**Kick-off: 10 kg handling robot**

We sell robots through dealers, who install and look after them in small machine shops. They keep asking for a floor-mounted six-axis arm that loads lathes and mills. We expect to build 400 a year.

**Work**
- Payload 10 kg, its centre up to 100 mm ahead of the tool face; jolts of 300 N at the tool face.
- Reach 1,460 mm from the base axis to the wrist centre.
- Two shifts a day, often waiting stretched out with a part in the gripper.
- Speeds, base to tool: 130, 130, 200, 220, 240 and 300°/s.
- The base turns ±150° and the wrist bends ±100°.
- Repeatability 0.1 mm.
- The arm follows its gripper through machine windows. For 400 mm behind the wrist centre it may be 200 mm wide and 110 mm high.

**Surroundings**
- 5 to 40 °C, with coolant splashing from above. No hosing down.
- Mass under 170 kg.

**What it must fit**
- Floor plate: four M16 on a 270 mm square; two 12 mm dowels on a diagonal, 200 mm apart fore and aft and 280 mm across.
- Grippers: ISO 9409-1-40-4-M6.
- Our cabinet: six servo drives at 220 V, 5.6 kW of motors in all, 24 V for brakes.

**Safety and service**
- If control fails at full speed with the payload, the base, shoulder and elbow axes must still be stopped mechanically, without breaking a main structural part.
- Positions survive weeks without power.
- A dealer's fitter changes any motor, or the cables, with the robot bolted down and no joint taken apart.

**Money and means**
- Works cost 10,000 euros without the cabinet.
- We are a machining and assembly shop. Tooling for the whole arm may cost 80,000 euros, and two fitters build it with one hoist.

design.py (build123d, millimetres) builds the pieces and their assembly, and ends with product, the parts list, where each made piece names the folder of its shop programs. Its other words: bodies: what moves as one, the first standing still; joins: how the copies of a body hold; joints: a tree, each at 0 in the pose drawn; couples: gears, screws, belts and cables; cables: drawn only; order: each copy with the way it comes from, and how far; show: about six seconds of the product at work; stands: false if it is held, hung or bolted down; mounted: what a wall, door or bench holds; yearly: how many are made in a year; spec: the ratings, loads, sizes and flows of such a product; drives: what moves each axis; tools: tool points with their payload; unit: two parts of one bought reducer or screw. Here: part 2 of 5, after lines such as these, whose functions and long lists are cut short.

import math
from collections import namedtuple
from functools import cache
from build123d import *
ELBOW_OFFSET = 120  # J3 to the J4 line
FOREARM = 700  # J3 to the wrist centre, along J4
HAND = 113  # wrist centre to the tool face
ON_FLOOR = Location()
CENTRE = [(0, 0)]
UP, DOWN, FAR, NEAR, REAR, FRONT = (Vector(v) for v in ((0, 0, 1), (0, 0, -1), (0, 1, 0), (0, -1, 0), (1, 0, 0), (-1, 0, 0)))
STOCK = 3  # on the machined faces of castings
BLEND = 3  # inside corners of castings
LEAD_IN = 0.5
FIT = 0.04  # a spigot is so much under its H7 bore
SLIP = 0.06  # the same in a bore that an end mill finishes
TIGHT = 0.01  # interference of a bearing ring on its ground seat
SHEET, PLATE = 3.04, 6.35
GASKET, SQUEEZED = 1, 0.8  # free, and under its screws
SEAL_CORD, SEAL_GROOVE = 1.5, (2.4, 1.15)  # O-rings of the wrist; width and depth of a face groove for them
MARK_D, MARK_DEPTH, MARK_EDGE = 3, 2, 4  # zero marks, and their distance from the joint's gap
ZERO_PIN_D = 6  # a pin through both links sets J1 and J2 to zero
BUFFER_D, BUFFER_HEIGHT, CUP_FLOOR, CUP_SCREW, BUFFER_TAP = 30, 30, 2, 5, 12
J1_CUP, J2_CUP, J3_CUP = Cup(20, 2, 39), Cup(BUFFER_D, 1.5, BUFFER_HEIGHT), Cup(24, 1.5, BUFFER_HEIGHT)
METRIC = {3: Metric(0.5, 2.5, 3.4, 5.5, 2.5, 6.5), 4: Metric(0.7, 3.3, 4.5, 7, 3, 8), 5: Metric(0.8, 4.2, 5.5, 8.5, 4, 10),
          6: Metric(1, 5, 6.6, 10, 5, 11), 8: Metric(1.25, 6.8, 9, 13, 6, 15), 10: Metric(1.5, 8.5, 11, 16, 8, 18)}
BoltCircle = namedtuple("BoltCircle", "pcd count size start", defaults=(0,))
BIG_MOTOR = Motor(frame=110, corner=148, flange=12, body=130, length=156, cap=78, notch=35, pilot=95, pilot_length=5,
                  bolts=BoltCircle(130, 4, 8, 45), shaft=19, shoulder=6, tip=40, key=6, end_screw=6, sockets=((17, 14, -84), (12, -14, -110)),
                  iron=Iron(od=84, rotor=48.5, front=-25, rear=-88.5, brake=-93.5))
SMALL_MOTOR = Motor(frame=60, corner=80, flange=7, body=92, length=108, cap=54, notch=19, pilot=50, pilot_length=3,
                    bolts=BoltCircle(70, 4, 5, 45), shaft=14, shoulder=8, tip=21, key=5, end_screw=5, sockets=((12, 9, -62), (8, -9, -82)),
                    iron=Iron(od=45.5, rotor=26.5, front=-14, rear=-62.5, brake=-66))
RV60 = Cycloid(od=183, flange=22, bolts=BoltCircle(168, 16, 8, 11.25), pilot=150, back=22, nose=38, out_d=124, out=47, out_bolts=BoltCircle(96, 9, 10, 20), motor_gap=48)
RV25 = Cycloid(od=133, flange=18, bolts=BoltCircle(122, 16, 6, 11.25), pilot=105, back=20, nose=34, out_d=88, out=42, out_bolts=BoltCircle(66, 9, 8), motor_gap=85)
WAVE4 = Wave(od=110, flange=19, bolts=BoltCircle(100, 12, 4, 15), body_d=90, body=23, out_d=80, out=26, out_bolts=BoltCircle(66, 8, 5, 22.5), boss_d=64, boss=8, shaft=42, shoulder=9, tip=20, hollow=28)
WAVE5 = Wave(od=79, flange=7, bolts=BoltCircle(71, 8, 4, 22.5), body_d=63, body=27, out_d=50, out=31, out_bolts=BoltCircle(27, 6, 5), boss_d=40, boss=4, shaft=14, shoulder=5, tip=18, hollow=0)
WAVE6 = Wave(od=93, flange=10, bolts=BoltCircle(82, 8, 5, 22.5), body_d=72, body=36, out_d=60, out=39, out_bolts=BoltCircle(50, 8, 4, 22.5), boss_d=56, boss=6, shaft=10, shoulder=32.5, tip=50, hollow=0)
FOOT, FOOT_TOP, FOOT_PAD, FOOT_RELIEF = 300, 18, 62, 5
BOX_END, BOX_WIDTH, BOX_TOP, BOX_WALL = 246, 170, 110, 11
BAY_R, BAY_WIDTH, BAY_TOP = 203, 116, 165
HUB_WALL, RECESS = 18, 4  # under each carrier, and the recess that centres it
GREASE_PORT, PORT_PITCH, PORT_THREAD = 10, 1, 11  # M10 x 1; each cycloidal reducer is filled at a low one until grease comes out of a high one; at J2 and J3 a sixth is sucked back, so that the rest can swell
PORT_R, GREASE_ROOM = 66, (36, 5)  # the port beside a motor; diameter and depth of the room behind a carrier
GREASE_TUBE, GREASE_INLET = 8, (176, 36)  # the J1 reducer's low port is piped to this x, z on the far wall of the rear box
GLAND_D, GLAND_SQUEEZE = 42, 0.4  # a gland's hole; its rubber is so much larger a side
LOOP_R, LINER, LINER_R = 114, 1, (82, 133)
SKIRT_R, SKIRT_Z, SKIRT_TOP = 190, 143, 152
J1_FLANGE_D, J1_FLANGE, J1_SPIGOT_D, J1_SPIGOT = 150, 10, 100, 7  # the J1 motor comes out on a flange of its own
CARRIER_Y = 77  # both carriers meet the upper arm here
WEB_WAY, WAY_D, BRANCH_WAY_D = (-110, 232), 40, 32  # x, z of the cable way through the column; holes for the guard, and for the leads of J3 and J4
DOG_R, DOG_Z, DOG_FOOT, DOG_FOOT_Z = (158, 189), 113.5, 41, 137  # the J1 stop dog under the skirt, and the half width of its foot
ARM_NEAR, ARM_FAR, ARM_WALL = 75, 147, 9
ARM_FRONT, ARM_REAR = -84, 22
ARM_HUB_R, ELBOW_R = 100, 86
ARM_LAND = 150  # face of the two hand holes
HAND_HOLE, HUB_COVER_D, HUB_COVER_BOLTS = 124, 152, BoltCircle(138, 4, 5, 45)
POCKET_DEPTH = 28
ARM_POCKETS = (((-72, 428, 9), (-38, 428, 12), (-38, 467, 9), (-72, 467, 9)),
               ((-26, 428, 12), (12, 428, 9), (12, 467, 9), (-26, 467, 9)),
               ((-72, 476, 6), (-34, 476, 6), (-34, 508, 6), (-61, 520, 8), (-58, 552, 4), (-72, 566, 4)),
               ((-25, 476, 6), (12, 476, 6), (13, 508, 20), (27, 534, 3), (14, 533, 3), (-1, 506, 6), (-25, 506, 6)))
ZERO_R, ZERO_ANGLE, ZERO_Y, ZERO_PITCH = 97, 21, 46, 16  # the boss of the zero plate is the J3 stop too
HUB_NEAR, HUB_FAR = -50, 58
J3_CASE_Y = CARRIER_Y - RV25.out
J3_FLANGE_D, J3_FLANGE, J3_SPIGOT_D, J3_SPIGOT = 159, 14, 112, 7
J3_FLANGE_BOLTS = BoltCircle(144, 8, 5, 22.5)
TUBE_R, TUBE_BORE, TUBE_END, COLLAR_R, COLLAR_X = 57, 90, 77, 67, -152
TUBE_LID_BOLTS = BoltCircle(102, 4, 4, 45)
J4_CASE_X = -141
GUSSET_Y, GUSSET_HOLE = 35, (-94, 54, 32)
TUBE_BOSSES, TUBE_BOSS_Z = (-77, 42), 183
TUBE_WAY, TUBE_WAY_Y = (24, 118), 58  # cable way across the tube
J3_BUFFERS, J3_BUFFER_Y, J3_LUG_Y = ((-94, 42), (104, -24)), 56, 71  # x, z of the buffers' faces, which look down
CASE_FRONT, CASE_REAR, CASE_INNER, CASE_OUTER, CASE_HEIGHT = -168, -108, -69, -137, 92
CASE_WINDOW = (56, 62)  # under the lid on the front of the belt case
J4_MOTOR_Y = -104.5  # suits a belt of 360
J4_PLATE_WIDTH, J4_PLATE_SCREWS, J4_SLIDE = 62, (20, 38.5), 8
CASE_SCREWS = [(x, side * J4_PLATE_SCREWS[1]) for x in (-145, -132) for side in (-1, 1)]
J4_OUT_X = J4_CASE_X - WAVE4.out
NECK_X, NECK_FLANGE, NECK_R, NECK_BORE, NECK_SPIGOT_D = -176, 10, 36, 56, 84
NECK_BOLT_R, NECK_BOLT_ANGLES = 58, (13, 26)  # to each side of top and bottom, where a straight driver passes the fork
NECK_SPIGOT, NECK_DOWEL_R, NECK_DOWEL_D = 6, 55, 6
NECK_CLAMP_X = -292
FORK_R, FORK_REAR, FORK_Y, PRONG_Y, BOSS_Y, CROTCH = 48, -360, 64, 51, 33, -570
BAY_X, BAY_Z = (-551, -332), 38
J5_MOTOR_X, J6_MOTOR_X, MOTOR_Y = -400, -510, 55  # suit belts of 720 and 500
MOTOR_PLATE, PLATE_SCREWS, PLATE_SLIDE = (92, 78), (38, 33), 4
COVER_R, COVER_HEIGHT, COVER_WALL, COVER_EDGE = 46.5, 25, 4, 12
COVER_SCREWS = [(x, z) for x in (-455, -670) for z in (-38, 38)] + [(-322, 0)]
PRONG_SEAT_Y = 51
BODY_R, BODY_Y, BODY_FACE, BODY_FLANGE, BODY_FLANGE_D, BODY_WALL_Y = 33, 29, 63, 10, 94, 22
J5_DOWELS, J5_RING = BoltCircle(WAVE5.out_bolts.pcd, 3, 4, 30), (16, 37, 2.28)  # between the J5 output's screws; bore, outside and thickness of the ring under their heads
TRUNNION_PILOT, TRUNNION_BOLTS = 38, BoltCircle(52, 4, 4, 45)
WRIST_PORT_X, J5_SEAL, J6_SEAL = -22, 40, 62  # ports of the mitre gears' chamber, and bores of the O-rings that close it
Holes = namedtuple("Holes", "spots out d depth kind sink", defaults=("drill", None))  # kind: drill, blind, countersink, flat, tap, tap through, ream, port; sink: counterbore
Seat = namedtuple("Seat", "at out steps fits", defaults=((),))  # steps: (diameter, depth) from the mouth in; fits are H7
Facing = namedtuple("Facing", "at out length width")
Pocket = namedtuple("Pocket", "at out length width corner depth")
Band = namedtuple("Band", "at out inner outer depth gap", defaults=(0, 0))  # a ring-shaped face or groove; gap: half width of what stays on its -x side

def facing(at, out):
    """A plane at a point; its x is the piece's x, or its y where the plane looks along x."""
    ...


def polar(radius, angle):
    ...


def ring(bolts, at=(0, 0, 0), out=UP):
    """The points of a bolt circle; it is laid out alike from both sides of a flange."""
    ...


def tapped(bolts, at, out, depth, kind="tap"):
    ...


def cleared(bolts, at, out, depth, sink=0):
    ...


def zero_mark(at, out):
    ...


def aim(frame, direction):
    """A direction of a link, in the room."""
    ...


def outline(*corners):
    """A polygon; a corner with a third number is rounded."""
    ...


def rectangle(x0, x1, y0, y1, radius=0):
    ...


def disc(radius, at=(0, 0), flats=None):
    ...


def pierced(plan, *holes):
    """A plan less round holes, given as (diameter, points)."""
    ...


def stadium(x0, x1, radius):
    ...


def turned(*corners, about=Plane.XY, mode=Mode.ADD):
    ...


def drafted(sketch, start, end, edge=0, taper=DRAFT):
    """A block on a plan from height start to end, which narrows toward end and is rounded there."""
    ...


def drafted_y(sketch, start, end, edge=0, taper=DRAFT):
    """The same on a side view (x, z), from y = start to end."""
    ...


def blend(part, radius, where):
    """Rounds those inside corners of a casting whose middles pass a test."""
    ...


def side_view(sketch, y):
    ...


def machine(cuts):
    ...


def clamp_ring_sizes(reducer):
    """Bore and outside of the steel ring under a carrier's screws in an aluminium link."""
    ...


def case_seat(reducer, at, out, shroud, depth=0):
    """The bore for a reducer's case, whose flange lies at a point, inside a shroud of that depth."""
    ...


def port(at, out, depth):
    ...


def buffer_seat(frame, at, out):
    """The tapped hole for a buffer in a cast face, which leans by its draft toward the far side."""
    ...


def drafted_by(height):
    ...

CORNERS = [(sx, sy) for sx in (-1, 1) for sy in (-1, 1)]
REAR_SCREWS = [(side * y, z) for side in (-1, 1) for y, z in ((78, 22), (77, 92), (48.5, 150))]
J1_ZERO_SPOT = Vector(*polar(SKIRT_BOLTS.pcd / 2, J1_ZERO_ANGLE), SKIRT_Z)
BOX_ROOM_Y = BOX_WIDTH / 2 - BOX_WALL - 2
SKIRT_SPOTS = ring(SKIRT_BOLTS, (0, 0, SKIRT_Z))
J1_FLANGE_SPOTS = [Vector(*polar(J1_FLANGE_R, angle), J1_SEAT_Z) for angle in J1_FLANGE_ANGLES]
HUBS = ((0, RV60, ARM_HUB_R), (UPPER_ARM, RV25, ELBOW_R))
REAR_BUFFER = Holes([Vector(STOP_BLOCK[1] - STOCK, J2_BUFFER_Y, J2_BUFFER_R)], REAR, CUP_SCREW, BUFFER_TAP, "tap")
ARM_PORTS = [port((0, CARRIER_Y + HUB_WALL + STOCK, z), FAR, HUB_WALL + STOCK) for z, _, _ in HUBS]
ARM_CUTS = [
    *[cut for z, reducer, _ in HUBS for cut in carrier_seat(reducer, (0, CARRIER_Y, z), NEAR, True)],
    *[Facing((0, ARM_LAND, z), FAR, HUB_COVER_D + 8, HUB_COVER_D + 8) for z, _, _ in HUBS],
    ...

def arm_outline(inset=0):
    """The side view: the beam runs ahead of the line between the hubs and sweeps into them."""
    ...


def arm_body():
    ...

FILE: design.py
@cache
def arm_room(prints=10):
    """The hollow from hub to hub, which passes behind the pockets and opens at the hand holes."""
    inner, behind, far = arm_outline(ARM_WALL), ARM_NEAR + POCKET_DEPTH + 7, ARM_FAR - ARM_WALL
    with BuildPart() as room:
        add(drafted_y(inner, behind, far, 4))
        add(drafted_y(rectangle(ARM_FRONT + ARM_WALL + 1, ARM_REAR - ARM_WALL - 1, 78, ARM_POCKETS[0][0][1] - 8, 10), behind + 1, ARM_NEAR + ARM_WALL, 5))
        add(drafted_y(rectangle(ARM_FRONT + ARM_WALL + 1, ARM_REAR - ARM_WALL - 1, 0, 100), behind + 1, CARRIER_Y + HUB_WALL + STOCK, 4))
        for z, _, radius in HUBS:
            add(drafted_y(disc(radius - ARM_WALL - 3, (0, z)), behind + 1, CARRIER_Y + HUB_WALL + STOCK, 4))
            add(drafted_y(disc(HAND_HOLE / 2, (0, z)), far - 1, ARM_LAND + prints))
    return room.part


def make_upper_arm():
    with BuildPart() as arm:
        add(arm_body())
        add(arm_room(), mode=Mode.SUBTRACT)
        machine([*ARM_PORTS, *ARM_CUTS, REAR_BUFFER])
    return arm.part


# ---------------------------------------------------------------- elbow housing
J4_LINE = Vector(0, 0, ELBOW_OFFSET)
J3_SEAT_Y = HUB_NEAR + J3_FLANGE
TUBE_WAYS = ((-1, BRANCH_WAY_D), (1, WAY_D))
BELT_X = CASE_REAR - 16  # middle of the J4 belt
ELBOW_PORT = port((ELBOW_R + 0.5, -10, 0), REAR, ELBOW_R - RV25.pilot / 2 + 2)
ELBOW_BUFFERS = [buffer_seat(ON_FLOOR, (x, J3_BUFFER_Y, z + BUFFER_HEIGHT), DOWN) for x, z in J3_BUFFERS]
TO_J3_MARK = aim(Rot(0, ZERO_ANGLE, 0), DOWN)
ELBOW_HOLES = [ELBOW_PORT, *ELBOW_BUFFERS, zero_mark(J4_LINE + Vector(COLLAR_X + MARK_EDGE, COLLAR_R, 0), FAR),
               zero_mark(TO_J3_MARK * (ELBOW_R + 0.5 - drafted_by(ZERO_Y - SHEET / 2)) + FAR * (ZERO_Y - SHEET / 2), TO_J3_MARK)]
ELBOW_CUTS = [
    Seat((0, HUB_NEAR, 0), NEAR, ((2 * ELBOW_R + 2, 0), (J3_FLANGE_D + 1, J3_FLANGE), (J3_SPIGOT_D, J3_FLANGE + J3_SPIGOT + 2)), (J3_SPIGOT_D,)),
    tapped(J3_FLANGE_BOLTS, (0, J3_SEAT_Y, 0), NEAR, 11),
    Pocket(((COLLAR_X + CASE_REAR) / 2, CASE_INNER, ELBOW_OFFSET), NEAR, CASE_REAR - COLLAR_X + 24, CASE_HEIGHT + 12, 10, 0),
    Pocket((BELT_X, CASE_INNER, ELBOW_OFFSET), NEAR, 14, 68, 6.5, 44),
    Holes([Vector(x, CASE_INNER, ELBOW_OFFSET + z) for x, z in CASE_SCREWS], NEAR, 5, 10, "tap"),
    *[Seat((TUBE_WAY[0], side * TUBE_WAY_Y, TUBE_WAY[1]), FAR * side, ((d + 16, 0), (d, 20))) for side, d in TUBE_WAYS],
    *case_seat(RV25, (0, J3_CASE_Y, 0), FAR, HUB_FAR - J3_CASE_Y, J3_CASE_Y - J3_SEAT_Y - J3_SPIGOT),
    Facing(J4_LINE + REAR * COLLAR_X, FRONT, 2 * COLLAR_R + 20, 2 * COLLAR_R + 4),
    Seat(J4_LINE + REAR * COLLAR_X, FRONT, ((WAVE4.od, J4_CASE_X - COLLAR_X),), (WAVE4.od,)),
    tapped(WAVE4.bolts, J4_LINE + REAR * J4_CASE_X, FRONT, 8.5),
    Seat(J4_LINE + REAR * TUBE_END, REAR, ((2 * TUBE_R + 4, 0),)),
    tapped(TUBE_LID_BOLTS, J4_LINE + REAR * TUBE_END, REAR, 9),
    Holes([Vector(x, 0, TUBE_BOSS_Z) for x in TUBE_BOSSES], UP, 6, TUBE_BOSS_Z - ELBOW_OFFSET - TUBE_BORE / 2 + 1, "tap through")]


def buffer_lugs():
    """The seats of the two J3 buffers, on the far side."""
    half, (front, rear) = BUFFER_D / 2 + 3, [(x, z + BUFFER_HEIGHT - drafted_by(J3_BUFFER_Y)) for x, z in J3_BUFFERS]
    with BuildPart() as lugs:
        add(drafted_y(rectangle(front[0] - half, front[0] + half, front[1], front[1] + 28, 4), 0, J3_LUG_Y, 2))
        add(drafted_y(outline((ELBOW_R - 6, rear[1]), (rear[0] + half, rear[1], 3), (rear[0] + half, rear[1] + 17, 8), (ELBOW_R - 16, rear[1] + 42)), 0, J3_LUG_Y))
        add(drafted_y(disc(ELBOW_R + 3), J3_LUG_Y + 1, HUB_FAR - 3), mode=Mode.SUBTRACT)
    return lugs.part


@cache
def elbow_body():
    hole_x, hole_z, hole_d = GUSSET_HOLE
    collar, end = COLLAR_X - STOCK, TUBE_END + STOCK
    with BuildPart() as body:
        gusset = outline((-147, 68), (-78, 8), (0, 0), (78, 34), (end - 9, 90), (-147, 90))
        for side in (-1, 1):
            add(drafted_y(gusset, 0, side * GUSSET_Y, 4))
            add(drafted_y(outline((-134, 72, 3), (-82, 26, 6), (-36, 80, 3), (-130, 80, 3)), side * (GUSSET_Y + 1), side * (GUSSET_Y - 7)), mode=Mode.SUBTRACT)
        turned((0, collar), (COLLAR_R, collar), (COLLAR_R, -126, 6), (TUBE_R, -112, 10), (TUBE_R, end), (0, end), about=facing(J4_LINE, REAR))
        add(drafted_y(disc(ELBOW_R + 0.5), 0, HUB_NEAR - STOCK))
        add(drafted_y(disc(ELBOW_R + 0.5), 0, HUB_FAR, 2))
        add(drafted_y(rectangle(COLLAR_X - 1, CASE_REAR + 1, ELBOW_OFFSET - CASE_HEIGHT / 2 - 1, ELBOW_OFFSET + CASE_HEIGHT / 2 + 1, 5), -10, CASE_INNER - STOCK))
        for side, way_d in TUBE_WAYS:
            add(drafted_y(disc(hole_d / 2 + 0.5, (hole_x, hole_z)), side * (GUSSET_Y + 1), 0), mode=Mode.SUBTRACT)
            add(drafted_y(disc(way_d / 2 + 7, TUBE_WAY), side * 40, side * (TUBE_WAY_Y + 2)))
        for x in TUBE_BOSSES:
            extrude(Plane.XY.offset(ELBOW_OFFSET) * disc(8, (x, 0)), TUBE_BOSS_Z - ELBOW_OFFSET)
        recess, spigot, pilot, shroud = J3_FLANGE_D / 2 - STOCK, J3_SPIGOT_D / 2 - STOCK, RV25.pilot / 2 - STOCK, RV25.od / 2 - 1.5
        turned((0, HUB_NEAR - 4), (recess, HUB_NEAR - 4), (recess - 0.5, J3_SEAT_Y - STOCK, 3), (spigot, J3_SEAT_Y - STOCK), (pilot - 1, 0), (pilot, J3_CASE_Y + STOCK),
               (shroud - 1, J3_CASE_Y + STOCK, 3), (shroud, HUB_FAR + 1), (0, HUB_FAR + 1), about=facing((0, 0, 0), FAR), mode=Mode.SUBTRACT)
        blend(body.part, BLEND, lambda p: p.Z > ELBOW_OFFSET + TUBE_R - 7 or abs(p.Y) > GUSSET_Y + 10 and p.X > -5 and p.Z > ELBOW_R + 4)
        blend(body.part, BLEND, lambda p: -52 < p.X < 70 and ELBOW_OFFSET - TUBE_R - 3 < p.Z < ELBOW_R + 4)
        blend(body.part, BLEND, lambda p: p.Y < -20 and p.X < CASE_REAR + 8 and p.Z > ELBOW_OFFSET - CASE_HEIGHT / 2 - 2)
        add(buffer_lugs())
    return body.part


def tube_room(prints=10):
    """The bore of the J4 tube, with the wall that the reducer sits on."""
    wall = WAVE4.boss_d / 2 + 3
    with BuildPart() as room:
        turned((0, COLLAR_X - prints), (wall, COLLAR_X - prints), (wall, J4_CASE_X + 10), (wall + 5, J4_CASE_X + 10), (wall + 5, -108), (TUBE_BORE / 2, -98), (TUBE_BORE / 2, TUBE_END + prints), (0, TUBE_END + prints), about=facing(J4_LINE, REAR))
    return room.part


def make_elbow_housing():
    with BuildPart() as elbow:
        add(elbow_body())
        add(tube_room(), mode=Mode.SUBTRACT)
        machine([*ELBOW_CUTS, *ELBOW_HOLES])
    return elbow.part


# ---------------------------------------------------------------- forearm
WRIST_CENTRE = Vector(-FOREARM, 0, 0)
NECK_SEAT_X = NECK_X - NECK_FLANGE
NECK_SPOTS = [(sy * y, sz * z) for sy, sz in CORNERS for z, y in (polar(NECK_BOLT_R, angle) for angle in NECK_BOLT_ANGLES)]
NECK_CLAMP_SEAT = Vector(NECK_CLAMP_X, 1.5 - NECK_R, 0)
FORK_MARK = zero_mark(WRIST_CENTRE + Vector(-FORK_R + drafted_by(PRONG_Y + MARK_EDGE), PRONG_Y + MARK_EDGE, 0), FRONT)
WRIST_MOTORS = ((J5_MOTOR_X, 1), (J6_MOTOR_X, -1))  # x, and the side of the belt


def plate_screws(x, side):
    return [Vector(x + sx * PLATE_SCREWS[0], side * MOTOR_Y, sz * PLATE_SCREWS[1]) for sx, sz in CORNERS]


FOREARM_CUTS = [
    *[cut for x, side in WRIST_MOTORS for cut in (
        Facing(((FORK_REAR - FOREARM) / 2, side * FORK_Y, 0), FAR * side, FOREARM + FORK_REAR + 2 * FORK_R + 4, 2 * FORK_R + 4),
        Seat(WRIST_CENTRE + FAR * side * FORK_Y, FAR * side, ((WAVE5.od + 2, FORK_Y - PRONG_SEAT_Y), (WAVE5.body_d, FORK_Y - BOSS_Y + 1)), (WAVE5.body_d,)),
        tapped(WAVE5.bolts, WRIST_CENTRE + FAR * side * PRONG_SEAT_Y, FAR * side, 9),
        Pocket((x, side * FORK_Y, 0), FAR * side, MOTOR_PLATE[0] + PLATE_SLIDE + 2, MOTOR_PLATE[1] + 2, 7, FORK_Y - MOTOR_Y),
        Holes(plate_screws(x, side), FAR * side, 4, 10, "tap"),
        Holes([Vector(u, side * FORK_Y, z) for u, z in COVER_SCREWS], FAR * side, 4, 9, "tap"))],
    # seats for the heads of the flange screws
    *[Pocket((NECK_SEAT_X - 7, sy * FORK_Y, sz * (NECK_R + 18.5)), FAR * sy, 14, 28, 6.5, FORK_Y - 7) for sy, sz in CORNERS],
    Holes([NECK_CLAMP_SEAT + NEAR * 2], NEAR, METRIC[5].clear, NECK_R + 1.5 - NECK_BORE / 2, sink=(METRIC[5].sink, 2)),
    Facing((NECK_X, 0, 0), REAR, 2 * COLLAR_R + 4, 2 * COLLAR_R + 4),
    Seat((NECK_X, 0, 0), REAR, ((NECK_SPIGOT_D, NECK_SPIGOT + 1),), (NECK_SPIGOT_D,)),
    Holes([Vector(NECK_X, y, z) for y, z in NECK_SPOTS], REAR, METRIC[6].clear, NECK_FLANGE),
    Holes([Vector(NECK_X, 0, NECK_DOWEL_R)], REAR, NECK_DOWEL_D, 5.5, "ream")]


def motor_bay(side):
    """One half of the opening for the wrist motors, less the posts for that side's screws."""
    x, face = dict((s, u) for u, s in WRIST_MOTORS)[side], side * (FORK_Y + STOCK)
    with BuildPart() as bay:
        add(drafted_y(outline((BAY_X[0], -BAY_Z, 4), (BAY_X[1], -BAY_Z, 32), (BAY_X[1], BAY_Z, 32), (BAY_X[0], BAY_Z, 4)), face, 0))
        for u, z, half in [*((spot.X, spot.Z, 7) for spot in plate_screws(x, side)), *((u, z, 17) for u, z in COVER_SCREWS[:2])]:
            add(drafted_y(rectangle(u - half, u + half, z - math.copysign(7, z), math.copysign(FORK_R, z), 4), 0, face), mode=Mode.SUBTRACT)
    return bay.part


@cache
def forearm_body():
    root, waist, inside = NECK_SEAT_X + 4, -262, FORK_REAR + 12
    with BuildPart() as body:
        for side in (-1, 1):  # the ribs on the flanks of the neck
            for z in (-17, 17):
                add(drafted_y(rectangle(inside + 2, root + 3, z - 5, z + 5), side * 20, side * 56))
        extrude(outline((inside, -39), (waist, -39), (root, -51), (root, 51), (waist, 39), (inside, 39)), 30, both=True, mode=Mode.INTERSECT)
        for side in (-1, 1):
            add(drafted_y(outline((inside, -42), (waist, -42), (root, -54), (root, 54), (waist, 42), (inside, 42)), 0, side * 5.5, 3))
        turned((0, inside + 6), (NECK_R, inside + 6), (NECK_R, NECK_SEAT_X - 5, 4), (COLLAR_R, NECK_SEAT_X - 1.6, 2), (COLLAR_R, NECK_X + STOCK), (0, NECK_X + STOCK), about=facing((0, 0, 0), REAR))
        for side in (-1, 1):
            add(drafted_y(stadium(-FOREARM, FORK_REAR, FORK_R), 0, side * (FORK_Y + STOCK)))
        for side in (-1, 1):
            add(motor_bay(side), mode=Mode.SUBTRACT)
            add(drafted_y(disc(WAVE5.body_d / 2 - STOCK, (-FOREARM, 0)), side * (FORK_Y + STOCK), 0), mode=Mode.SUBTRACT)
        blend(body.part, 2.5, lambda p: p.X > FORK_REAR - 2 and abs(p.Y) < FORK_Y - 4 and (abs(p.Z) > BAY_Z - 1 or p.X > BAY_X[1] + 1))
    return body.part


def neck_room(prints=20):
    with BuildPart() as room:
        turned((0, BAY_X[1] - prints), (NECK_BORE / 2, BAY_X[1] - prints), (NECK_BORE / 2, NECK_X + prints), (0, NECK_X + prints), about=facing((0, 0, 0), REAR))
    return room.part


def fork_gap(prints=10):
    """The room between the prongs, in which the wrist swings; a round boss stands in from each prong."""
    tip = -FOREARM - FORK_R - prints
    with BuildPart() as gap:
        extrude(outline((tip, -PRONG_Y), (CROTCH, -PRONG_Y, 24), (CROTCH, PRONG_Y, 24), (tip, PRONG_Y)), FORK_R + prints, both=True)
        for side in (-1, 1):
            add(drafted_y(disc(FORK_R - 3, (-FOREARM, 0)), side * (PRONG_Y + 1), side * BOSS_Y, 2), mode=Mode.SUBTRACT)
    return gap.part


def make_forearm():
    with BuildPart() as forearm:
        add(forearm_body())
        add(neck_room(), mode=Mode.SUBTRACT)
        add(fork_gap(), mode=Mode.SUBTRACT)
        machine([*FOREARM_CUTS, FORK_MARK])
    return forearm.part


# ---------------------------------------------------------------- side cover; it lies on z = 0, along the forearm's x
COVER_SEAT = 12
COVER_CUTS = [
    Facing(((FORK_REAR - FOREARM) / 2, 0, 0), DOWN, FOREARM + FORK_REAR + 2 * FORK_R, 2 * FORK_R),
    Holes([Vector(x, y, COVER_HEIGHT) for x, y in COVER_SCREWS], UP, METRIC[4].clear, COVER_HEIGHT, sink=(METRIC[4].sink, COVER_HEIGHT - COVER_SEAT))]


@cache
def cover_body():
    return drafted(stadium(-FOREARM, FORK_REAR, COVER_R), -STOCK, COVER_HEIGHT, COVER_EDGE)


def cover_room():
    with BuildPart() as room:
        add(drafted(stadium(-FOREARM, FORK_REAR, COVER_R - COVER_WALL - 0.1), -STOCK, COVER_HEIGHT - COVER_WALL, COVER_EDGE - COVER_WALL))
        for x, y in COVER_SCREWS:
            add(drafted(disc(7.5, (x, y)), COVER_HEIGHT, -STOCK), mode=Mode.SUBTRACT)
    return room.part


def make_side_cover():
    with BuildPart() as cover:
        add(cover_body())
        add(cover_room(), mode=Mode.SUBTRACT)
        machine(COVER_CUTS)
    return cover.part


# ---------------------------------------------------------------- wrist body
J5_OUT_Y = PRONG_SEAT_Y + WAVE5.flange - WAVE5.out
WRIST_PORTS = [port((WRIST_PORT_X, 0, side * BODY_R), UP * side, BODY_R - 14) for side in (-1, 1)]  # to fill and to drain
WRIST_HOLES = [*WRIST_PORTS, *[zero_mark(FRONT * (BODY_FACE - MARK_EDGE) + out * BODY_FLANGE_D / 2, out) for out in (FAR, DOWN)]]  # the marks of J5 and J6
WRIST_SEALS = [Band(at, out, bore - 0.9, bore - 0.9 + 2 * SEAL_GROOVE[0], SEAL_GROOVE[1]) for at, out, bore in (((0, J5_OUT_Y, 0), FAR, J5_SEAL), ((-BODY_FACE, 0, 0), FRONT, J6_SEAL))]

WRIST_CUTS = [
    *[Pocket((-4, side * BODY_Y, 0), FAR * side, 2 * BODY_R + 22, 2 * BODY_R + 22, 10, 0) for side in (-1, 1)],
    Seat((0, BODY_Y, 0), FAR, ((WAVE5.out_d, BODY_Y - J5_OUT_Y),), (WAVE5.out_d,)),
    cleared(WAVE5.out_bolts, (0, J5_OUT_Y, 0), FAR, J5_OUT_Y - BODY_WALL_Y),
    Holes([spot.rotate(Axis.Y, 180) for spot in ring(J5_DOWELS, (0, J5_OUT_Y, 0), FAR)], FAR, J5_DOWELS.size, J5_OUT_Y - BODY_WALL_Y + 1, "ream"),
    Seat((0, -BODY_Y, 0), NEAR, ((TRUNNION_PILOT, BODY_Y + BODY_WALL_Y),), (TRUNNION_PILOT,)),
    tapped(TRUNNION_BOLTS, (0, -BODY_Y, 0), NEAR, 8),
    Facing((-BODY_FACE, 0, 0), FRONT, BODY_FLANGE_D + 4, BODY_FLANGE_D + 4),
    Seat((-BODY_FACE, 0, 0), FRONT, ((WAVE6.boss_d, WAVE6.boss + 1), (TRUNNION_PILOT - 2, BODY_FACE - 4)), (WAVE6.boss_d,)),
    tapped(WAVE6.bolts, (-BODY_FACE, 0, 0), FRONT, BODY_FLANGE + 2, "tap through"), *WRIST_SEALS]


@cache
def wrist_body():
    back = BODY_FACE - BODY_FLANGE
    with BuildPart() as body:
        for side in (-1, 1):
            add(drafted_y(rectangle(-BODY_FACE - STOCK, 1.3 - back, -BODY_FLANGE_D, BODY_FLANGE_D), 0, side * (BODY_FLANGE_D / 2 + 1)))
        extrude(facing((0, 0, 0), FRONT) * disc(BODY_FLANGE_D / 2), 2 * BODY_FACE, mode=Mode.INTERSECT)
        view = outline((-back - 2, -BODY_R), (BODY_R, -BODY_R, BODY_R - 1), (BODY_R, BODY_R, BODY_R - 1), (-back - 2, BODY_R))
        for side in (-1, 1):
            add(drafted_y(view, 0, side * BODY_Y))
            add(drafted_y(disc(BODY_R - 1), side * (BODY_Y - 1), side * (BODY_Y + STOCK)))
        blend(body.part, BLEND, lambda p: p.X < 3 - back)
    return body.part


def make_wrist_body():
    with BuildPart() as wrist:
        add(wrist_body())
        machine([*WRIST_CUTS, *WRIST_HOLES])
    return wrist.part


# ================================================================ milled and turned pieces
# A round piece is its outside and its bore, each a row of (radius, z) from the low end to the high end.
Round = namedtuple("Round", "outside bore")


def lathe(shape):
    bore = shape.bore[::-1] or [(0, shape.outside[-1][1]), (0, shape.outside[0][1])]
    turned(*shape.outside, *bore)


def shaft_r(d):
    return (d - FIT) / 2


def stepped(z, *steps, hollow=False):
    """A row of (radius, z) from z through steps of (diameter, z of its end), with lead-ins on the two ends."""
    row = []
    for d, end in steps:
        row += [(d / 2, z), (d / 2, end)]
        z = end
    (r0, z0), (r1, z1), way = row[0], row[-1], LEAD_IN if hollow else -LEAD_IN
    return [(r0 + way, z0), (r0, z0 + LEAD_IN), *row[1:-1], (r1, z1 - LEAD_IN), (r1 + way, z1)]


# ---------------------------------------------------------------- J4 belt case, in the forearm's axes but on the elbow
CASE_MOTOR_AT = Vector(CASE_REAR, J4_MOTOR_Y, 0)
CASE_DEPTH, CASE_GRIP, CASE_END = CASE_INNER - CASE_OUTER, 22, CASE_REAR - PLATE  # the motor's plate lies on its end
CASE_ROOM, CASE_MOUTH = (BELT_X - 22, BELT_X + 6), CASE_FRONT + SHEET  # the lid lies on its mouth
J4_PLATE_SPOTS = [Vector(CASE_END, J4_MOTOR_Y + sy * J4_PLATE_SCREWS[0], sz * J4_PLATE_SCREWS[1]) for sy, sz in CORNERS]
CASE_LID_SPOTS = [Vector(CASE_MOUTH, spot.Y, spot.Z) for spot in J4_PLATE_SPOTS]
CASE_CUTS = [
    Pocket((sum(CASE_ROOM) / 2, CASE_INNER, 0), FAR, CASE_ROOM[1] - CASE_ROOM[0], 62, 10, CASE_DEPTH - 4.5),
    Pocket((CASE_MOUTH, J4_MOTOR_Y, 0), FRONT, *CASE_WINDOW, 10, CASE_ROOM[0] + 10 - CASE_MOUTH),
    Holes(CASE_LID_SPOTS, FRONT, 4, 8.5, "tap"),
    Holes([Vector(x, CASE_INNER, z) for x, z in CASE_SCREWS], FAR, METRIC[5].clear, CASE_GRIP),
    Holes([Vector(x, CASE_OUTER, z) for x, z in CASE_SCREWS], NEAR, METRIC[5].sink, CASE_DEPTH - CASE_GRIP, "flat"),
    Seat((CASE_END, J4_MOTOR_Y, 0), REAR, ((SMALL_MOTOR.pilot + 2, CASE_END - CASE_ROOM[1] + 2),)),
    Holes(J4_PLATE_SPOTS, REAR, 4, 7.5, "tap")]
CASE_CORNER = 3


def make_j4_belt_case():
    with BuildPart() as case:
        extrude(side_view(rectangle(CASE_MOUTH, CASE_END, -CASE_HEIGHT / 2, CASE_HEIGHT / 2, CASE_CORNER), CASE_INNER), CASE_DEPTH, dir=NEAR)
        machine(CASE_CUTS)
    return case.part


# ---------------------------------------------------------------- J1 and J3 motor flanges; the motor lies on z = 0
J3_GROOVE = (J3_SPIGOT_D - 3, J3_FLANGE + 2, 3)  # floor diameter, z, width, for a cord of 2
MOTOR_FLANGE = Round(stepped(0, (J3_FLANGE_D, J3_FLANGE), (J3_SPIGOT_D - SLIP, J3_FLANGE + J3_SPIGOT)), stepped(0, (BIG_MOTOR.pilot, J3_FLANGE + J3_SPIGOT), hollow=True))
MOTOR_FLANGE_CUTS = [cleared(J3_FLANGE_BOLTS, (0, 0, 0), DOWN, J3_FLANGE, 5.5), tapped(BIG_MOTOR.bolts, (0, 0, 0), DOWN, J3_FLANGE, "tap through")]
J1_GROOVE = (J1_SPIGOT_D - 3, J1_FLANGE + 2, 3)
J1_MOTOR_FLANGE = Round(stepped(0, (J1_FLANGE_D, J1_FLANGE), (J1_SPIGOT_D - FIT, J1_FLANGE + J1_SPIGOT)),
                        stepped(0, (BIG_MOTOR.pilot, BIG_MOTOR.pilot_length + 0.5), (BIG_MOTOR.pilot - 25, J1_FLANGE + J1_SPIGOT), hollow=True))
# A flat clears the turret's web, and a hole the vent plug.
J1_FLANGE_CUTS = [Pocket((0, -BIG_MOTOR.frame / 2 - 12, 0), DOWN, J1_FLANGE_D - 20, 24, 10, J1_FLANGE + 0.5), tapped(BIG_MOTOR.bolts, (0, 0, 0), DOWN, J1_FLANGE, "tap through"),
                  Holes([Vector(spot.X, -spot.Y, 0) for spot in J1_FLANGE_SPOTS], DOWN, METRIC[5].clear, J1_FLANGE), Holes([Vector(PORT_R, 0, 0)], DOWN, GREASE_PORT + 2, J1_FLANGE)]


def motor_flange(shape, groove, cuts):
    floor, z, width = groove
    with BuildPart() as flange:
        lathe(shape)
        turned((floor / 2, z), (floor, z), (floor, z + width), (floor / 2, z + width), mode=Mode.SUBTRACT)
        machine(cuts)
    return flange.part


def make_j1_motor_flange():
    return motor_flange(J1_MOTOR_FLANGE, J1_GROOVE, J1_FLANGE_CUTS)


def make_j3_motor_flange():
    return motor_flange(MOTOR_FLANGE, J3_GROOVE, MOTOR_FLANGE_CUTS)


# ---------------------------------------------------------------- cups of the end stops; each stands on z = 0
def crush_cup(size):
    r, hole = size.d / 2, METRIC[CUP_SCREW].clear / 2
    with BuildPart() as cup:
        turned((hole, 0), (r, 0), (r, size.length), (r - size.wall, size.length), (r - size.wall, CUP_FLOOR), (hole, CUP_FLOOR))
    return cup.part


def make_stop_cap():
    return crush_cup(J1_CUP)


def make_buffer():
    return crush_cup(J2_CUP)


def make_j3_buffer():
    return crush_cup(J3_CUP)


# ---------------------------------------------------------------- J4 output flange; the reducer's output lies on z = 0
# Forearm and payload tilt the reducer's bearing with 124 N m at rest, and with 240 within the drives' limits of acceleration; it allows 258 in work.
OUTPUT_WEB, OUTPUT_SKIRT, SLEEVE_D = J4_OUT_X - NECK_X, COLLAR_X - 1 - J4_OUT_X, 26
OUTPUT_FLANGE = Round(stepped(-OUTPUT_SKIRT, (2 * COLLAR_R, OUTPUT_WEB), (NECK_SPIGOT_D - FIT, OUTPUT_WEB + NECK_SPIGOT)),
                      stepped(-OUTPUT_SKIRT, (2 * COLLAR_R - 10, -2), (WAVE4.out_d, 0), (SLEEVE_D, OUTPUT_WEB + 2), (NECK_SPIGOT_D - 6, OUTPUT_WEB + NECK_SPIGOT), hollow=True))
OUTPUT_FLANGE_CUTS = [cleared(WAVE4.out_bolts, (0, 0, OUTPUT_WEB + 2), UP, OUTPUT_WEB + 2, 5), Holes([Vector(*spot, OUTPUT_WEB) for spot in NECK_SPOTS], UP, 6, OUTPUT_WEB + 2, "tap through"),
                      Holes([Vector(0, -NECK_DOWEL_R, OUTPUT_WEB)], UP, NECK_DOWEL_D, 6.5, "ream")]
OUTPUT_FLANGE_MARK = zero_mark((COLLAR_R, 0, MARK_EDGE - OUTPUT_SKIRT), REAR)


def make_j4_output_flange():
    with BuildPart() as flange:
        lathe(OUTPUT_FLANGE)
        machine([*OUTPUT_FLANGE_CUTS, OUTPUT_FLANGE_MARK])
    return flange.part


# The sleeve's collar lies between the output flange and the forearm
SLEEVE = Round(stepped(-62, (SLEEVE_D - 0.2, OUTPUT_WEB + 2), (NECK_BORE + 4, OUTPUT_WEB + 6.8)), stepped(-62, (SLEEVE_D - 4, OUTPUT_WEB + 6.8), hollow=True))


def make_cable_sleeve():
    with BuildPart() as sleeve:
        lathe(SLEEVE)
    return sleeve.part


# ---------------------------------------------------------------- pulleys for HTD 5M belts, 9 wide
BELT_PITCH, BELT_WIDTH, BELT_BACK, CORD_DEPTH = 5, 9, 1.7, 0.57
GROOVE_D, GROOVE_DEPTH, GROOVE_FLARE, TOOTH_TIP = 3.175, 2.2, 6, 0.5  # root, depth, lean of the flanks and radius of the tips
SMALL_TEETH, LARGE_TEETH = 24, 36
PULLEY_LENGTH, PULLEY_RIM, PULLEY_FLANGE_D = 13.5, 2.5, 42  # the teeth begin at PULLEY_RIM
KEYWAY_TOP = SMALL_MOTOR.shaft / 2 + 2.3  # DIN 6885
LARGE_LENGTH, LARGE_RIM = 14.5, 2.5
LARGE_BOLTS = BoltCircle(36, 4, 3, 45)


def tip_r(teeth):
    return teeth * BELT_PITCH / math.tau - CORD_DEPTH


PULLEY = Round([(9, 0), (9, 1), (PULLEY_FLANGE_D / 2, 1), (PULLEY_FLANGE_D / 2, PULLEY_RIM), (tip_r(SMALL_TEETH), PULLEY_RIM), (tip_r(SMALL_TEETH), PULLEY_LENGTH)],
               stepped(0, (SMALL_MOTOR.shaft, PULLEY_LENGTH), hollow=True))
LARGE_PULLEY = Round([(31, 0), (31, LARGE_RIM), (tip_r(LARGE_TEETH), LARGE_RIM), (tip_r(LARGE_TEETH), LARGE_LENGTH)],
                     stepped(0, (WAVE4.shaft, LARGE_LENGTH - 4), (WAVE4.hollow, LARGE_LENGTH), hollow=True))
LARGE_PULLEY_CUTS = [cleared(LARGE_BOLTS, (0, 0, LARGE_LENGTH), UP, 4)]


def groove_centres(teeth):
    """The centres of a groove's root and of the tip beside it, and the direction square to the flank between them."""
    root, square = Vector(tip_r(teeth) - GROOVE_DEPTH + GROOVE_D / 2, 0), Vector(polar(1, 90 + GROOVE_FLARE))
    flank, start = Vector(polar(1, GROOVE_FLARE)), root + square * (GROOVE_D / 2 + TOOTH_TIP)
    rise = math.sqrt((tip_r(teeth) - TOOTH_TIP) ** 2 - start.dot(square) ** 2) - start.dot(flank)
    return root, start + flank * rise, square


def pulley_grooves(teeth):
    root, tip, square = groove_centres(teeth)
    foot, knee, crest = root + square * GROOVE_D / 2, tip - square * TOOTH_TIP, tip + tip.normalized() * TOOTH_TIP
    with BuildSketch() as groove:
        with BuildLine():
            RadiusArc(root - (GROOVE_D / 2, 0), foot, GROOVE_D / 2)
            Line(foot, knee)
            RadiusArc(knee, crest, -TOOTH_TIP)
            Polyline(crest, crest + (1, 0), (crest.X + 1, 0))
            mirror(about=Plane.XZ)
        make_face()
    with BuildSketch() as grooves:
        with PolarLocations(0, teeth):
            add(groove.sketch)
    return grooves.sketch


def make_pulley():
    with BuildPart() as pulley:
        lathe(PULLEY)
        extrude(Plane.XY.offset(PULLEY_RIM) * pulley_grooves(SMALL_TEETH), PULLEY_LENGTH, mode=Mode.SUBTRACT)
        extrude(rectangle(0, KEYWAY_TOP, -SMALL_MOTOR.key / 2, SMALL_MOTOR.key / 2), PULLEY_LENGTH, mode=Mode.SUBTRACT)
    return pulley.part


def make_j4_pulley():
    with BuildPart() as pulley:
        lathe(LARGE_PULLEY)
        extrude(Plane.XY.offset(LARGE_RIM) * pulley_grooves(LARGE_TEETH), LARGE_LENGTH, mode=Mode.SUBTRACT)
        machine(LARGE_PULLEY_CUTS)
    return pulley.part


# ---------------------------------------------------------------- J6 cross drive; z runs from the wrist centre toward the near cover
Bearing = namedtuple("Bearing", "bore od width")
B6902, B6808 = Bearing(15, 28, 7), Bearing(40, 52, 7)
MITRE_MODULE, MITRE_TEETH, MITRE_FACE, MITRE_BACK, MITRE_FRONT, MITRE_HUB, MITRE_KEY = 1.5, 20, 7, 30, 12.5, 25, 3
PULLEY_Z = MOTOR_Y + SMALL_MOTOR.shoulder
INNER_BEARING_Z, OUTER_BEARING_Z, SUPPORT_Z = MITRE_BACK + 2, PULLEY_Z - B6902.width, 47
TRUNNION_FLANGE, END_FLOAT = 6, 0.1  # the pulley's screw clamps the inner rings only
MITRE_SHIM = 0.5  # behind each gear, picked to set the mesh
SHAFT_SEAL, SHAFT_SEAL_Z = Bearing(20, 26, 4), INNER_BEARING_Z + B6902.width + 2  # its lip, packed with grease, runs on the hardened spacer and keeps the gears' grease from the belt
TRUNNION_SEAL, TRUNNION_GROOVE = 35.5, (TRUNNION_PILOT - 2.4, BODY_Y - 3.5, 2)  # bore of its O-ring; floor diameter, z and width of the groove
TRUNNION = Round(stepped(BODY_Y - 5, (TRUNNION_PILOT - FIT, BODY_Y), (60, BODY_Y + TRUNNION_FLANGE), (B6808.bore + 3, SUPPORT_Z), (B6808.bore + TIGHT, PULLEY_Z - 0.5)),
                 stepped(BODY_Y - 5, (B6902.od - TIGHT, INNER_BEARING_Z + B6902.width), (SHAFT_SEAL.od, OUTER_BEARING_Z - END_FLOAT), (B6902.od - TIGHT, PULLEY_Z - 0.5), hollow=True))
TRUNNION_CUTS = [cleared(TRUNNION_BOLTS, (0, 0, BODY_Y), DOWN, TRUNNION_FLANGE)]
CAP_END = PRONG_SEAT_Y + WAVE5.flange
# The support bearing slides in its cap, so that only the J5 reducer locates the wrist.
BEARING_CAP = Round(stepped(SUPPORT_Z - 2, (WAVE5.body_d - FIT, PRONG_SEAT_Y), (WAVE5.od, CAP_END)),
                    stepped(SUPPORT_Z - 2, (B6808.od + FIT, SUPPORT_Z + B6808.width + 1), (B6808.bore + 2, CAP_END), hollow=True))
BEARING_CAP_CUTS = [cleared(WAVE5.bolts, (0, 0, CAP_END), UP, WAVE5.flange)]
SPACER = Round(stepped(INNER_BEARING_Z + B6902.width, (SHAFT_SEAL.bore, OUTER_BEARING_Z)), stepped(INNER_BEARING_Z + B6902.width, (B6902.bore + FIT, OUTER_BEARING_Z), hollow=True))
SHAFT_START, SHAFT_END = MITRE_FRONT + 0.5, MOTOR_Y + SMALL_MOTOR.tip
CROSS_SHAFT = Round(stepped(SHAFT_START, (WAVE6.shaft - FIT, MITRE_BACK + MITRE_SHIM), (B6902.bore + 3, INNER_BEARING_Z), (B6902.bore + TIGHT, PULLEY_Z - 0.5), (SMALL_MOTOR.shaft - FIT, SHAFT_END)), [])
Key = namedtuple("Key", "size length z shaft")  # DIN 6885 A; z is its middle
MITRE_KEY_SEAT, PULLEY_KEY_SEAT = Key(MITRE_KEY, 10, 23, WAVE6.shaft), Key(SMALL_MOTOR.key, 10, PULLEY_Z + 6.5, SMALL_MOTOR.shaft)
CROSS_SHAFT_CUTS = [*[Pocket((key.shaft / 2, 0, key.z), REAR, key.size, key.length, key.size / 2 - 0.01, 0.6 * key.size) for key in (MITRE_KEY_SEAT, PULLEY_KEY_SEAT)]]
CROSS_SHAFT_ENDS = [Holes([Vector(0, 0, SHAFT_START)], DOWN, 4, 8, "tap"), Holes([Vector(0, 0, SHAFT_END)], UP, 5, 10, "tap")]


def make_trunnion():
    floor, z, width = TRUNNION_GROOVE
    with BuildPart() as trunnion:
        lathe(TRUNNION)
        turned((floor / 2, z), (TRUNNION_PILOT, z), (TRUNNION_PILOT, z + width), (floor / 2, z + width), mode=Mode.SUBTRACT)
        machine(TRUNNION_CUTS)
    return trunnion.part


def make_bearing_cap():
    with BuildPart() as cap:
        lathe(BEARING_CAP)
        machine(BEARING_CAP_CUTS)
    return cap.part


def make_bearing_spacer():
    with BuildPart() as spacer:
        lathe(SPACER)
    return spacer.part


def make_cross_shaft():
    with BuildPart() as shaft:
        lathe(CROSS_SHAFT)
        machine(CROSS_SHAFT_ENDS + CROSS_SHAFT_CUTS)
    return shaft.part


# ---------------------------------------------------------------- tool flange, ISO 9409-1-40-4-M6; the reducer's output lies on z = 0
TOOL_THICK = HAND - BODY_FACE - WAVE6.out
TOOL_BOLTS, TOOL_RECESS, TOOL_PIN = BoltCircle(40, 4, 6, 45), 25, 6
TOOL_SPIGOT, TOOL_GRIP = (50, 6), 2.5  # diameter h8 and height; what the output screws clamp, so that their heads end below the spigot's foot
TOOL_FLANGE = Round(stepped(-2, (WAVE6.body_d, TOOL_THICK - TOOL_SPIGOT[1]), (TOOL_SPIGOT[0], TOOL_THICK)), stepped(-2, (WAVE6.out_d, 0), (TOOL_RECESS - 7, TOOL_THICK - 6), (TOOL_RECESS, TOOL_THICK), hollow=True))
TOOL_FLANGE_CUTS = [cleared(WAVE6.out_bolts, (0, 0, TOOL_THICK), UP, TOOL_THICK, TOOL_THICK - TOOL_GRIP), tapped(TOOL_BOLTS, (0, 0, TOOL_THICK), UP, TOOL_THICK, "tap through"),
                    Holes([Vector(0, -TOOL_BOLTS.pcd / 2, TOOL_THICK)], UP, TOOL_PIN, 6, "ream")]
TOOL_MARK = zero_mark((0, WAVE6.body_d / 2, MARK_EDGE - 2), FAR)


def make_tool_flange():
    with BuildPart() as flange:
        lathe(TOOL_FLANGE)
        machine([*TOOL_FLANGE_CUTS, TOOL_MARK])
    return flange.part


# ================================================================ pieces cut from sheet; each lies on z = 0
SKIRT_RING_BORE, COUNTERSINK_D = 312, 11.2
SKIRT_RING_HOLES = [Holes([Vector(spot.X, spot.Y, 0) for spot in SKIRT_SPOTS], DOWN, METRIC[5].clear, PLATE, "countersink", COUNTERSINK_D)]


def skirt_ring_blank():
    """It is open at the stop dog."""
    with BuildSketch() as blank:
        add(pierced(disc(SKIRT_R), (SKIRT_RING_BORE, CENTRE), (ZERO_PIN_D + 1, [J1_ZERO_SPOT])))
        add(rectangle(-2 * SKIRT_R, 0, -DOG_FOOT - 3, DOG_FOOT + 3), mode=Mode.SUBTRACT)
    return blank.sketch


def make_skirt_ring():
    with BuildPart() as plate:
        extrude(skirt_ring_blank(), PLATE)
        machine(SKIRT_RING_HOLES)
    return plate.part


def loop_liner_blank():
    """The J1 loop rolls on it. It is bonded to the floor of the base."""
    return pierced(disc(LINER_R[1]), (2 * LINER_R[0], CENTRE))


def make_loop_liner():
    with BuildPart() as liner:
        extrude(loop_liner_blank(), LINER)
    return liner.part


def clamp_ring_blank(reducer):
    """It spreads the load of the screw heads, to 60 MPa on the aluminium."""
    bore, outside = clamp_ring_sizes(reducer)
    return pierced(disc(outside / 2), (bore, CENTRE), (METRIC[reducer.out_bolts.size].clear, ring(reducer.out_bolts)))


def make_j2_clamp_ring():
    with BuildPart() as plate:
        extrude(clamp_ring_blank(RV60), PLATE)
    return plate.part


def make_j3_clamp_ring():
    with BuildPart() as plate:
        extrude(clamp_ring_blank(RV25), PLATE)
    return plate.part


def j5_clamp_ring_blank():
    """It spreads 6 kN a screw to 55 MPa on the wrist body. Friction holds 73 N m, and the three dowels alone the peak of 56, at 70 MPa on their holes."""
    return pierced(disc(J5_RING[1] / 2), (J5_RING[0], CENTRE), (METRIC[WAVE5.out_bolts.size].clear, ring(WAVE5.out_bolts)))


def make_j5_clamp_ring():
    with BuildPart() as plate:
        extrude(j5_clamp_ring_blank(), J5_RING[2])
    return plate.part


def belt_lid_blank():
    """Its origin is on the J4 motor's axis."""
    plan = rectangle(CASE_OUTER - J4_MOTOR_Y, CASE_INNER - J4_MOTOR_Y, CASE_CORNER - CASE_HEIGHT / 2, CASE_HEIGHT / 2 - CASE_CORNER, 1.5)
    return pierced(plan, (METRIC[4].clear, [(spot.Y - J4_MOTOR_Y, spot.Z) for spot in CASE_LID_SPOTS]))


def make_belt_lid():
    with BuildPart() as lid:
        extrude(belt_lid_blank(), SHEET)
    return lid.part


MOTOR_PLATE_TAPS = [tapped(SMALL_MOTOR.bolts, (0, 0, PLATE), UP, PLATE, "tap through")]


def slotted_plate(length, width, corner, screws, slide):
    """The slots let a motor slide to tension its belt."""
    with BuildSketch() as blank:
        add(pierced(rectangle(-length / 2, length / 2, -width / 2, width / 2, corner), (SMALL_MOTOR.pilot + 0.3, CENTRE)))
        with GridLocations(2 * screws[0], 2 * screws[1], 2, 2):
            SlotCenterToCenter(slide, 4.8, mode=Mode.SUBTRACT)
    return blank.sketch


def motor_plate_blank():
    return slotted_plate(*MOTOR_PLATE, 7, PLATE_SCREWS, PLATE_SLIDE)


def j4_motor_plate_blank():
    return slotted_plate(J4_PLATE_WIDTH, CASE_HEIGHT, CASE_CORNER, J4_PLATE_SCREWS, J4_SLIDE)


def make_j4_motor_plate():
    with BuildPart() as plate:
        extrude(j4_motor_plate_blank(), PLATE)
        machine(MOTOR_PLATE_TAPS)
    return plate.part


def make_motor_plate():
    with BuildPart() as plate:
        extrude(motor_plate_blank(), PLATE)
        machine(MOTOR_PLATE_TAPS)
    return plate.part


# The rear plate is drawn as seen from behind: its x is the robot's y
SOCKETS = {"Power": (-33, 50, 51), "Signal": (40, 50, 35)}  # y, z, diameter
SOCKET_FLANGE, SOCKET_BACK = 12, 14  # wider than the socket; behind its flange
BOARD_Z, BOARD_SIZE, BOARD_THICK, BOARD_STANDOFF = 114, (80, 68), 1.6, 18
BOARD_HOLES = [(sx * (BOARD_SIZE[0] / 2 - 4.5), sy * (BOARD_SIZE[1] / 2 - 4.5)) for sx, sy in CORNERS]
BOARD_HEADERS = [(8 * k - 27, -20) for k in range(7)]  # to the signal socket, then to the six encoders
CELL_Y = 17
CELL_SCREWS = [(side * 23.25, CELL_Y + side * 6) for side in (-1, 1)]  # of a Keystone 2460 holder
STANDOFF_D = 4.2
# The cell looks out through a window with a lid of its own, so that it is changed without opening the box.
CELL_Z, CELL_WINDOW, CELL_LID, CELL_LID_SCREWS = BOARD_Z + CELL_Y, (60, 24), (86, 36), [(-37, 0), (37, 0)]
# The harness's only hold in the base is a gland behind the power socket, on two pillars of the rear plate: it comes out with the plate.
PILLAR, PILLARS = 80, [(7.5, 34), (7.5, 62)]


def socket_screws(name):
    y, z, d = SOCKETS[name]
    return [(y + sx * (d / 2 + 1), z + sz * (d / 2 + 1)) for sx, sz in CORNERS]


REAR_PLATE_HOLES = [Holes([Vector(*spot, SHEET) for name in SOCKETS for spot in socket_screws(name)], UP, 3, SHEET, "tap through"),
                    Holes([Vector(x, BOARD_Z + y, SHEET) for x, y in BOARD_HOLES], UP, STANDOFF_D, SHEET),
                    Holes([Vector(x, CELL_Z + y, SHEET) for x, y in CELL_LID_SCREWS], UP, 4, SHEET, "tap through")]


def centred(size, radius):
    return rectangle(-size[0] / 2, size[0] / 2, -size[1] / 2, size[1] / 2, radius)


def rear_outline():
    box, bay = BOX_WIDTH / 2 - 1, BAY_WIDTH / 2 - 1
    return outline((-box, FOOT_RELIEF + 1, 3), (box, FOOT_RELIEF + 1, 3), (box - 2, BOX_TOP - 1, 3), (bay, BOX_TOP - 1, 2), (bay - 1, BAY_TOP - 1, 3),
                   (1 - bay, BAY_TOP - 1, 3), (-bay, BOX_TOP - 1, 2), (2 - box, BOX_TOP - 1, 3))


def rear_plate_blank():
    return pierced(rear_outline() - Pos(0, CELL_Z) * centred(CELL_WINDOW, 3), (METRIC[4].clear, REAR_SCREWS), (METRIC[5].clear, PILLARS), *[(d + 0.5, [(y, z)]) for y, z, d in SOCKETS.values()])


def make_rear_plate():
    with BuildPart() as plate:
        extrude(rear_plate_blank(), SHEET)
        machine(REAR_PLATE_HOLES)
    return plate.part


def gland_plate_blank():
    (y, z, _), half = SOCKETS["Power"], GLAND_D / 2 + 7
    return pierced(outline((y - half, z - half, 20), (PILLARS[0][0] + 10, z - half, 4), (PILLARS[0][0] + 10, z + half, 10), (y - half, z + half, 20)), (GLAND_D, [(y, z)]), (METRIC[5].clear, PILLARS))


def make_gland_plate():
    with BuildPart() as plate:
        extrude(gland_plate_blank(), PLATE)
    return plate.part


def cell_lid_blank():
    return pierced(centred(CELL_LID, 4), (METRIC[4].clear, CELL_LID_SCREWS))


def make_cell_lid():
    with BuildPart() as lid:
        extrude(cell_lid_blank(), SHEET)
    return lid.part


def cell_gasket_blank():
    return cell_lid_blank() - centred(CELL_WINDOW, 3)


def make_cell_gasket():
    with BuildPart() as gasket:
        extrude(cell_gasket_blank(), GASKET)
    return gasket.part


def rear_gasket_blank():
    box, bay, top, roof = BOX_ROOM_Y, BAY_WIDTH / 2 - BOX_WALL - 4, BOX_TOP - BOX_WALL, BAY_TOP - BOX_WALL
    with BuildSketch() as blank:
        add(pierced(rear_outline(), (METRIC[4].clear, REAR_SCREWS)))
        add(outline((-box, FOOT_TOP, 8), (box, FOOT_TOP, 8), (box, top, 8), (bay, top, 2), (bay, roof, 8), (-bay, roof, 8), (-bay, top, 2), (-box, top, 8)), mode=Mode.SUBTRACT)
    return blank.sketch


def make_rear_gasket():
    with BuildPart() as gasket:
        extrude(rear_gasket_blank(), GASKET)
    return gasket.part


def cover_gasket_blank():
    with BuildSketch() as blank:
        add(stadium(-FOREARM, FORK_REAR, COVER_R))
        add(stadium(-FOREARM, FORK_REAR, COVER_R - COVER_WALL - 1), mode=Mode.SUBTRACT)
        for spot in COVER_SCREWS:
            add(disc(7, spot))
    return pierced(blank.sketch, (METRIC[4].clear, COVER_SCREWS))


def make_cover_gasket():
    with BuildPart() as gasket:
        extrude(cover_gasket_blank(), GASKET)
    return gasket.part


def hub_cover_blank():
    return pierced(disc(HUB_COVER_D / 2), (METRIC[5].clear, ring(HUB_COVER_BOLTS)))


def make_hub_cover():
    with BuildPart() as cover:
        extrude(hub_cover_blank(), SHEET)
    return cover.part


def tube_lid_blank():
    return pierced(disc(TUBE_R), (METRIC[4].clear, ring(TUBE_LID_BOLTS)))


def make_tube_lid():
    with BuildPart() as lid:
        extrude(tube_lid_blank(), SHEET)
    return lid.part


def hub_gasket_blank():
    return pierced(hub_cover_blank(), (HAND_HOLE, CENTRE))


def make_hub_gasket():
    with BuildPart() as gasket:
        extrude(hub_gasket_blank(), GASKET)
    return gasket.part


def tube_gasket_blank():
    return pierced(tube_lid_blank(), (TUBE_BORE, CENTRE))


def make_tube_gasket():
    with BuildPart() as gasket:
        extrude(tube_gasket_blank(), GASKET)
    return gasket.part


def belt_lid_gasket_blank():
    return belt_lid_blank() - centred(CASE_WINDOW, 10)


def make_belt_lid_gasket():
    with BuildPart() as gasket:
        extrude(belt_lid_gasket_blank(), GASKET)
    return gasket.part


def zero_plate_blank():
    """The notch lines up with the mark on the elbow's hub when J3 is at zero."""
    plan = outline((-16, -7, 2), (16, -7, 2), (16, 7, 2), (1.5, 7), (0, 4.5), (-1.5, 7), (-16, 7, 2))
    return pierced(plan, (METRIC[4].clear, [(side * ZERO_PITCH / 2, 0) for side in (-1, 1)]))


def make_zero_plate():
    with BuildPart() as plate:
        extrude(zero_plate_blank(), SHEET)
    return plate.part


def pulley_washer_blank():
    """It holds a pulley on its shaft, and is the belt's outer flange."""
    return pierced(disc(PULLEY_FLANGE_D / 2), (METRIC[5].clear, CENTRE))


def make_pulley_washer():
    with BuildPart() as washer:
        extrude(pulley_washer_blank(), SHEET)
    return washer.part


def board_blank():
    return pierced(centred(BOARD_SIZE, 3), (3.2, BOARD_HOLES), (2.6, CELL_SCREWS))


def make_battery_board():
    with BuildPart() as board:
        extrude(board_blank(), BOARD_THICK)
    return board.part


# ================================================================ bought parts
def bored(holes):
    """Holes in a bought part, plain to their depth."""
    for spot in holes.spots:
        extrude(facing(spot, holes.out) * disc(holes.d / 2), -holes.depth, mode=Mode.SUBTRACT)


def threads(*groups):
    return [{"male": False, "d": holes.d, "pitch": METRIC[holes.d].pitch, "from": list(spot), "to": list(spot - holes.out * holes.depth)} for holes in groups for spot in holes.spots]


@cache
def make_ring(bore, od, z0, z1):
    with BuildPart() as part:
        turned((bore / 2, z0), (od / 2, z0), (od / 2, z1), (bore / 2, z1))
    return part.part


def hexagon(across):
    with BuildSketch() as sketch:
        RegularPolygon(across / 2, 6, major_radius=False)
    return sketch.sketch


@cache
def make_screw(size, length):
    """ISO 4762."""
    r, head = size / 2, METRIC[size].head / 2
    with BuildPart() as screw:
        turned((0, -length), (r - 0.1 * size, -length), (r, 0.1 * size - length), (r, 0), (head, 0), (head, 0.9 * size), (head - 0.08 * size, size), (0, size))
        extrude(Plane.XY.offset(size) * hexagon(METRIC[size].key), -0.55 * size, mode=Mode.SUBTRACT)
    return screw.part


BUTTON_HEADS = {4: (7.6, 2.5), 5: (9.5, 3), 6: (10.5, 4)}  # head and key


@cache
def make_button_screw(size, length):
    """ISO 7380."""
    r, head, high = size / 2, BUTTON_HEADS[size][0] / 2, 0.55 * size
    with BuildPart() as screw:
        turned((0, -length), (r - 0.1 * size, -length), (r, 0.1 * size - length), (r, 0), (head, 0), (head, 0.15 * high), (0.8 * head, 0.65 * high, 0.8 * size), (0.45 * head, high), (0, high))
        extrude(Plane.XY.offset(high) * hexagon(BUTTON_HEADS[size][1]), -0.3 * size, mode=Mode.SUBTRACT)
    return screw.part


@cache
def make_countersunk_screw(size, length):
    """ISO 10642."""
    r, head = size / 2, 1.12 * size
    with BuildPart() as screw:
        turned((0, -length), (r - 0.1 * size, -length), (r, 0.1 * size - length), (r, r - head), (head, 0), (0, 0))
        extrude(hexagon(0.6 * size), -0.4 * size, mode=Mode.SUBTRACT)
    return screw.part


GREASE_PLUG = 8


def make_grease_plug():
    """DIN 906."""
    with BuildPart() as plug:
        turned((0, -GREASE_PLUG), (GREASE_PORT / 2 - 1, -GREASE_PLUG), (GREASE_PORT / 2, 1 - GREASE_PLUG), (GREASE_PORT / 2, 0), (0, 0))
        extrude(hexagon(5), -4, mode=Mode.SUBTRACT)
    return plug.part


FITTING_THREAD, ELBOW_FITTING, NIPPLE_TAIL = 7, (9, 18), 22  # height and reach of the elbow's mouth

def make_grease_elbow():
    """A swivel elbow; its tube leaves along +x."""
    high, reach = ELBOW_FITTING
    with BuildPart() as elbow:
        extrude(disc(GREASE_PORT / 2), -FITTING_THREAD)
        extrude(hexagon(13), high + 6.5)
        extrude(facing((0, 0, high), REAR) * disc(GREASE_TUBE / 2 + 1.5), reach)
        extrude(facing((0, 0, high), REAR) * disc(2.5), reach, mode=Mode.SUBTRACT)
        extrude(Plane.XY.offset(-FITTING_THREAD) * disc(3), FITTING_THREAD + high + 3, mode=Mode.SUBTRACT)
    return elbow.part
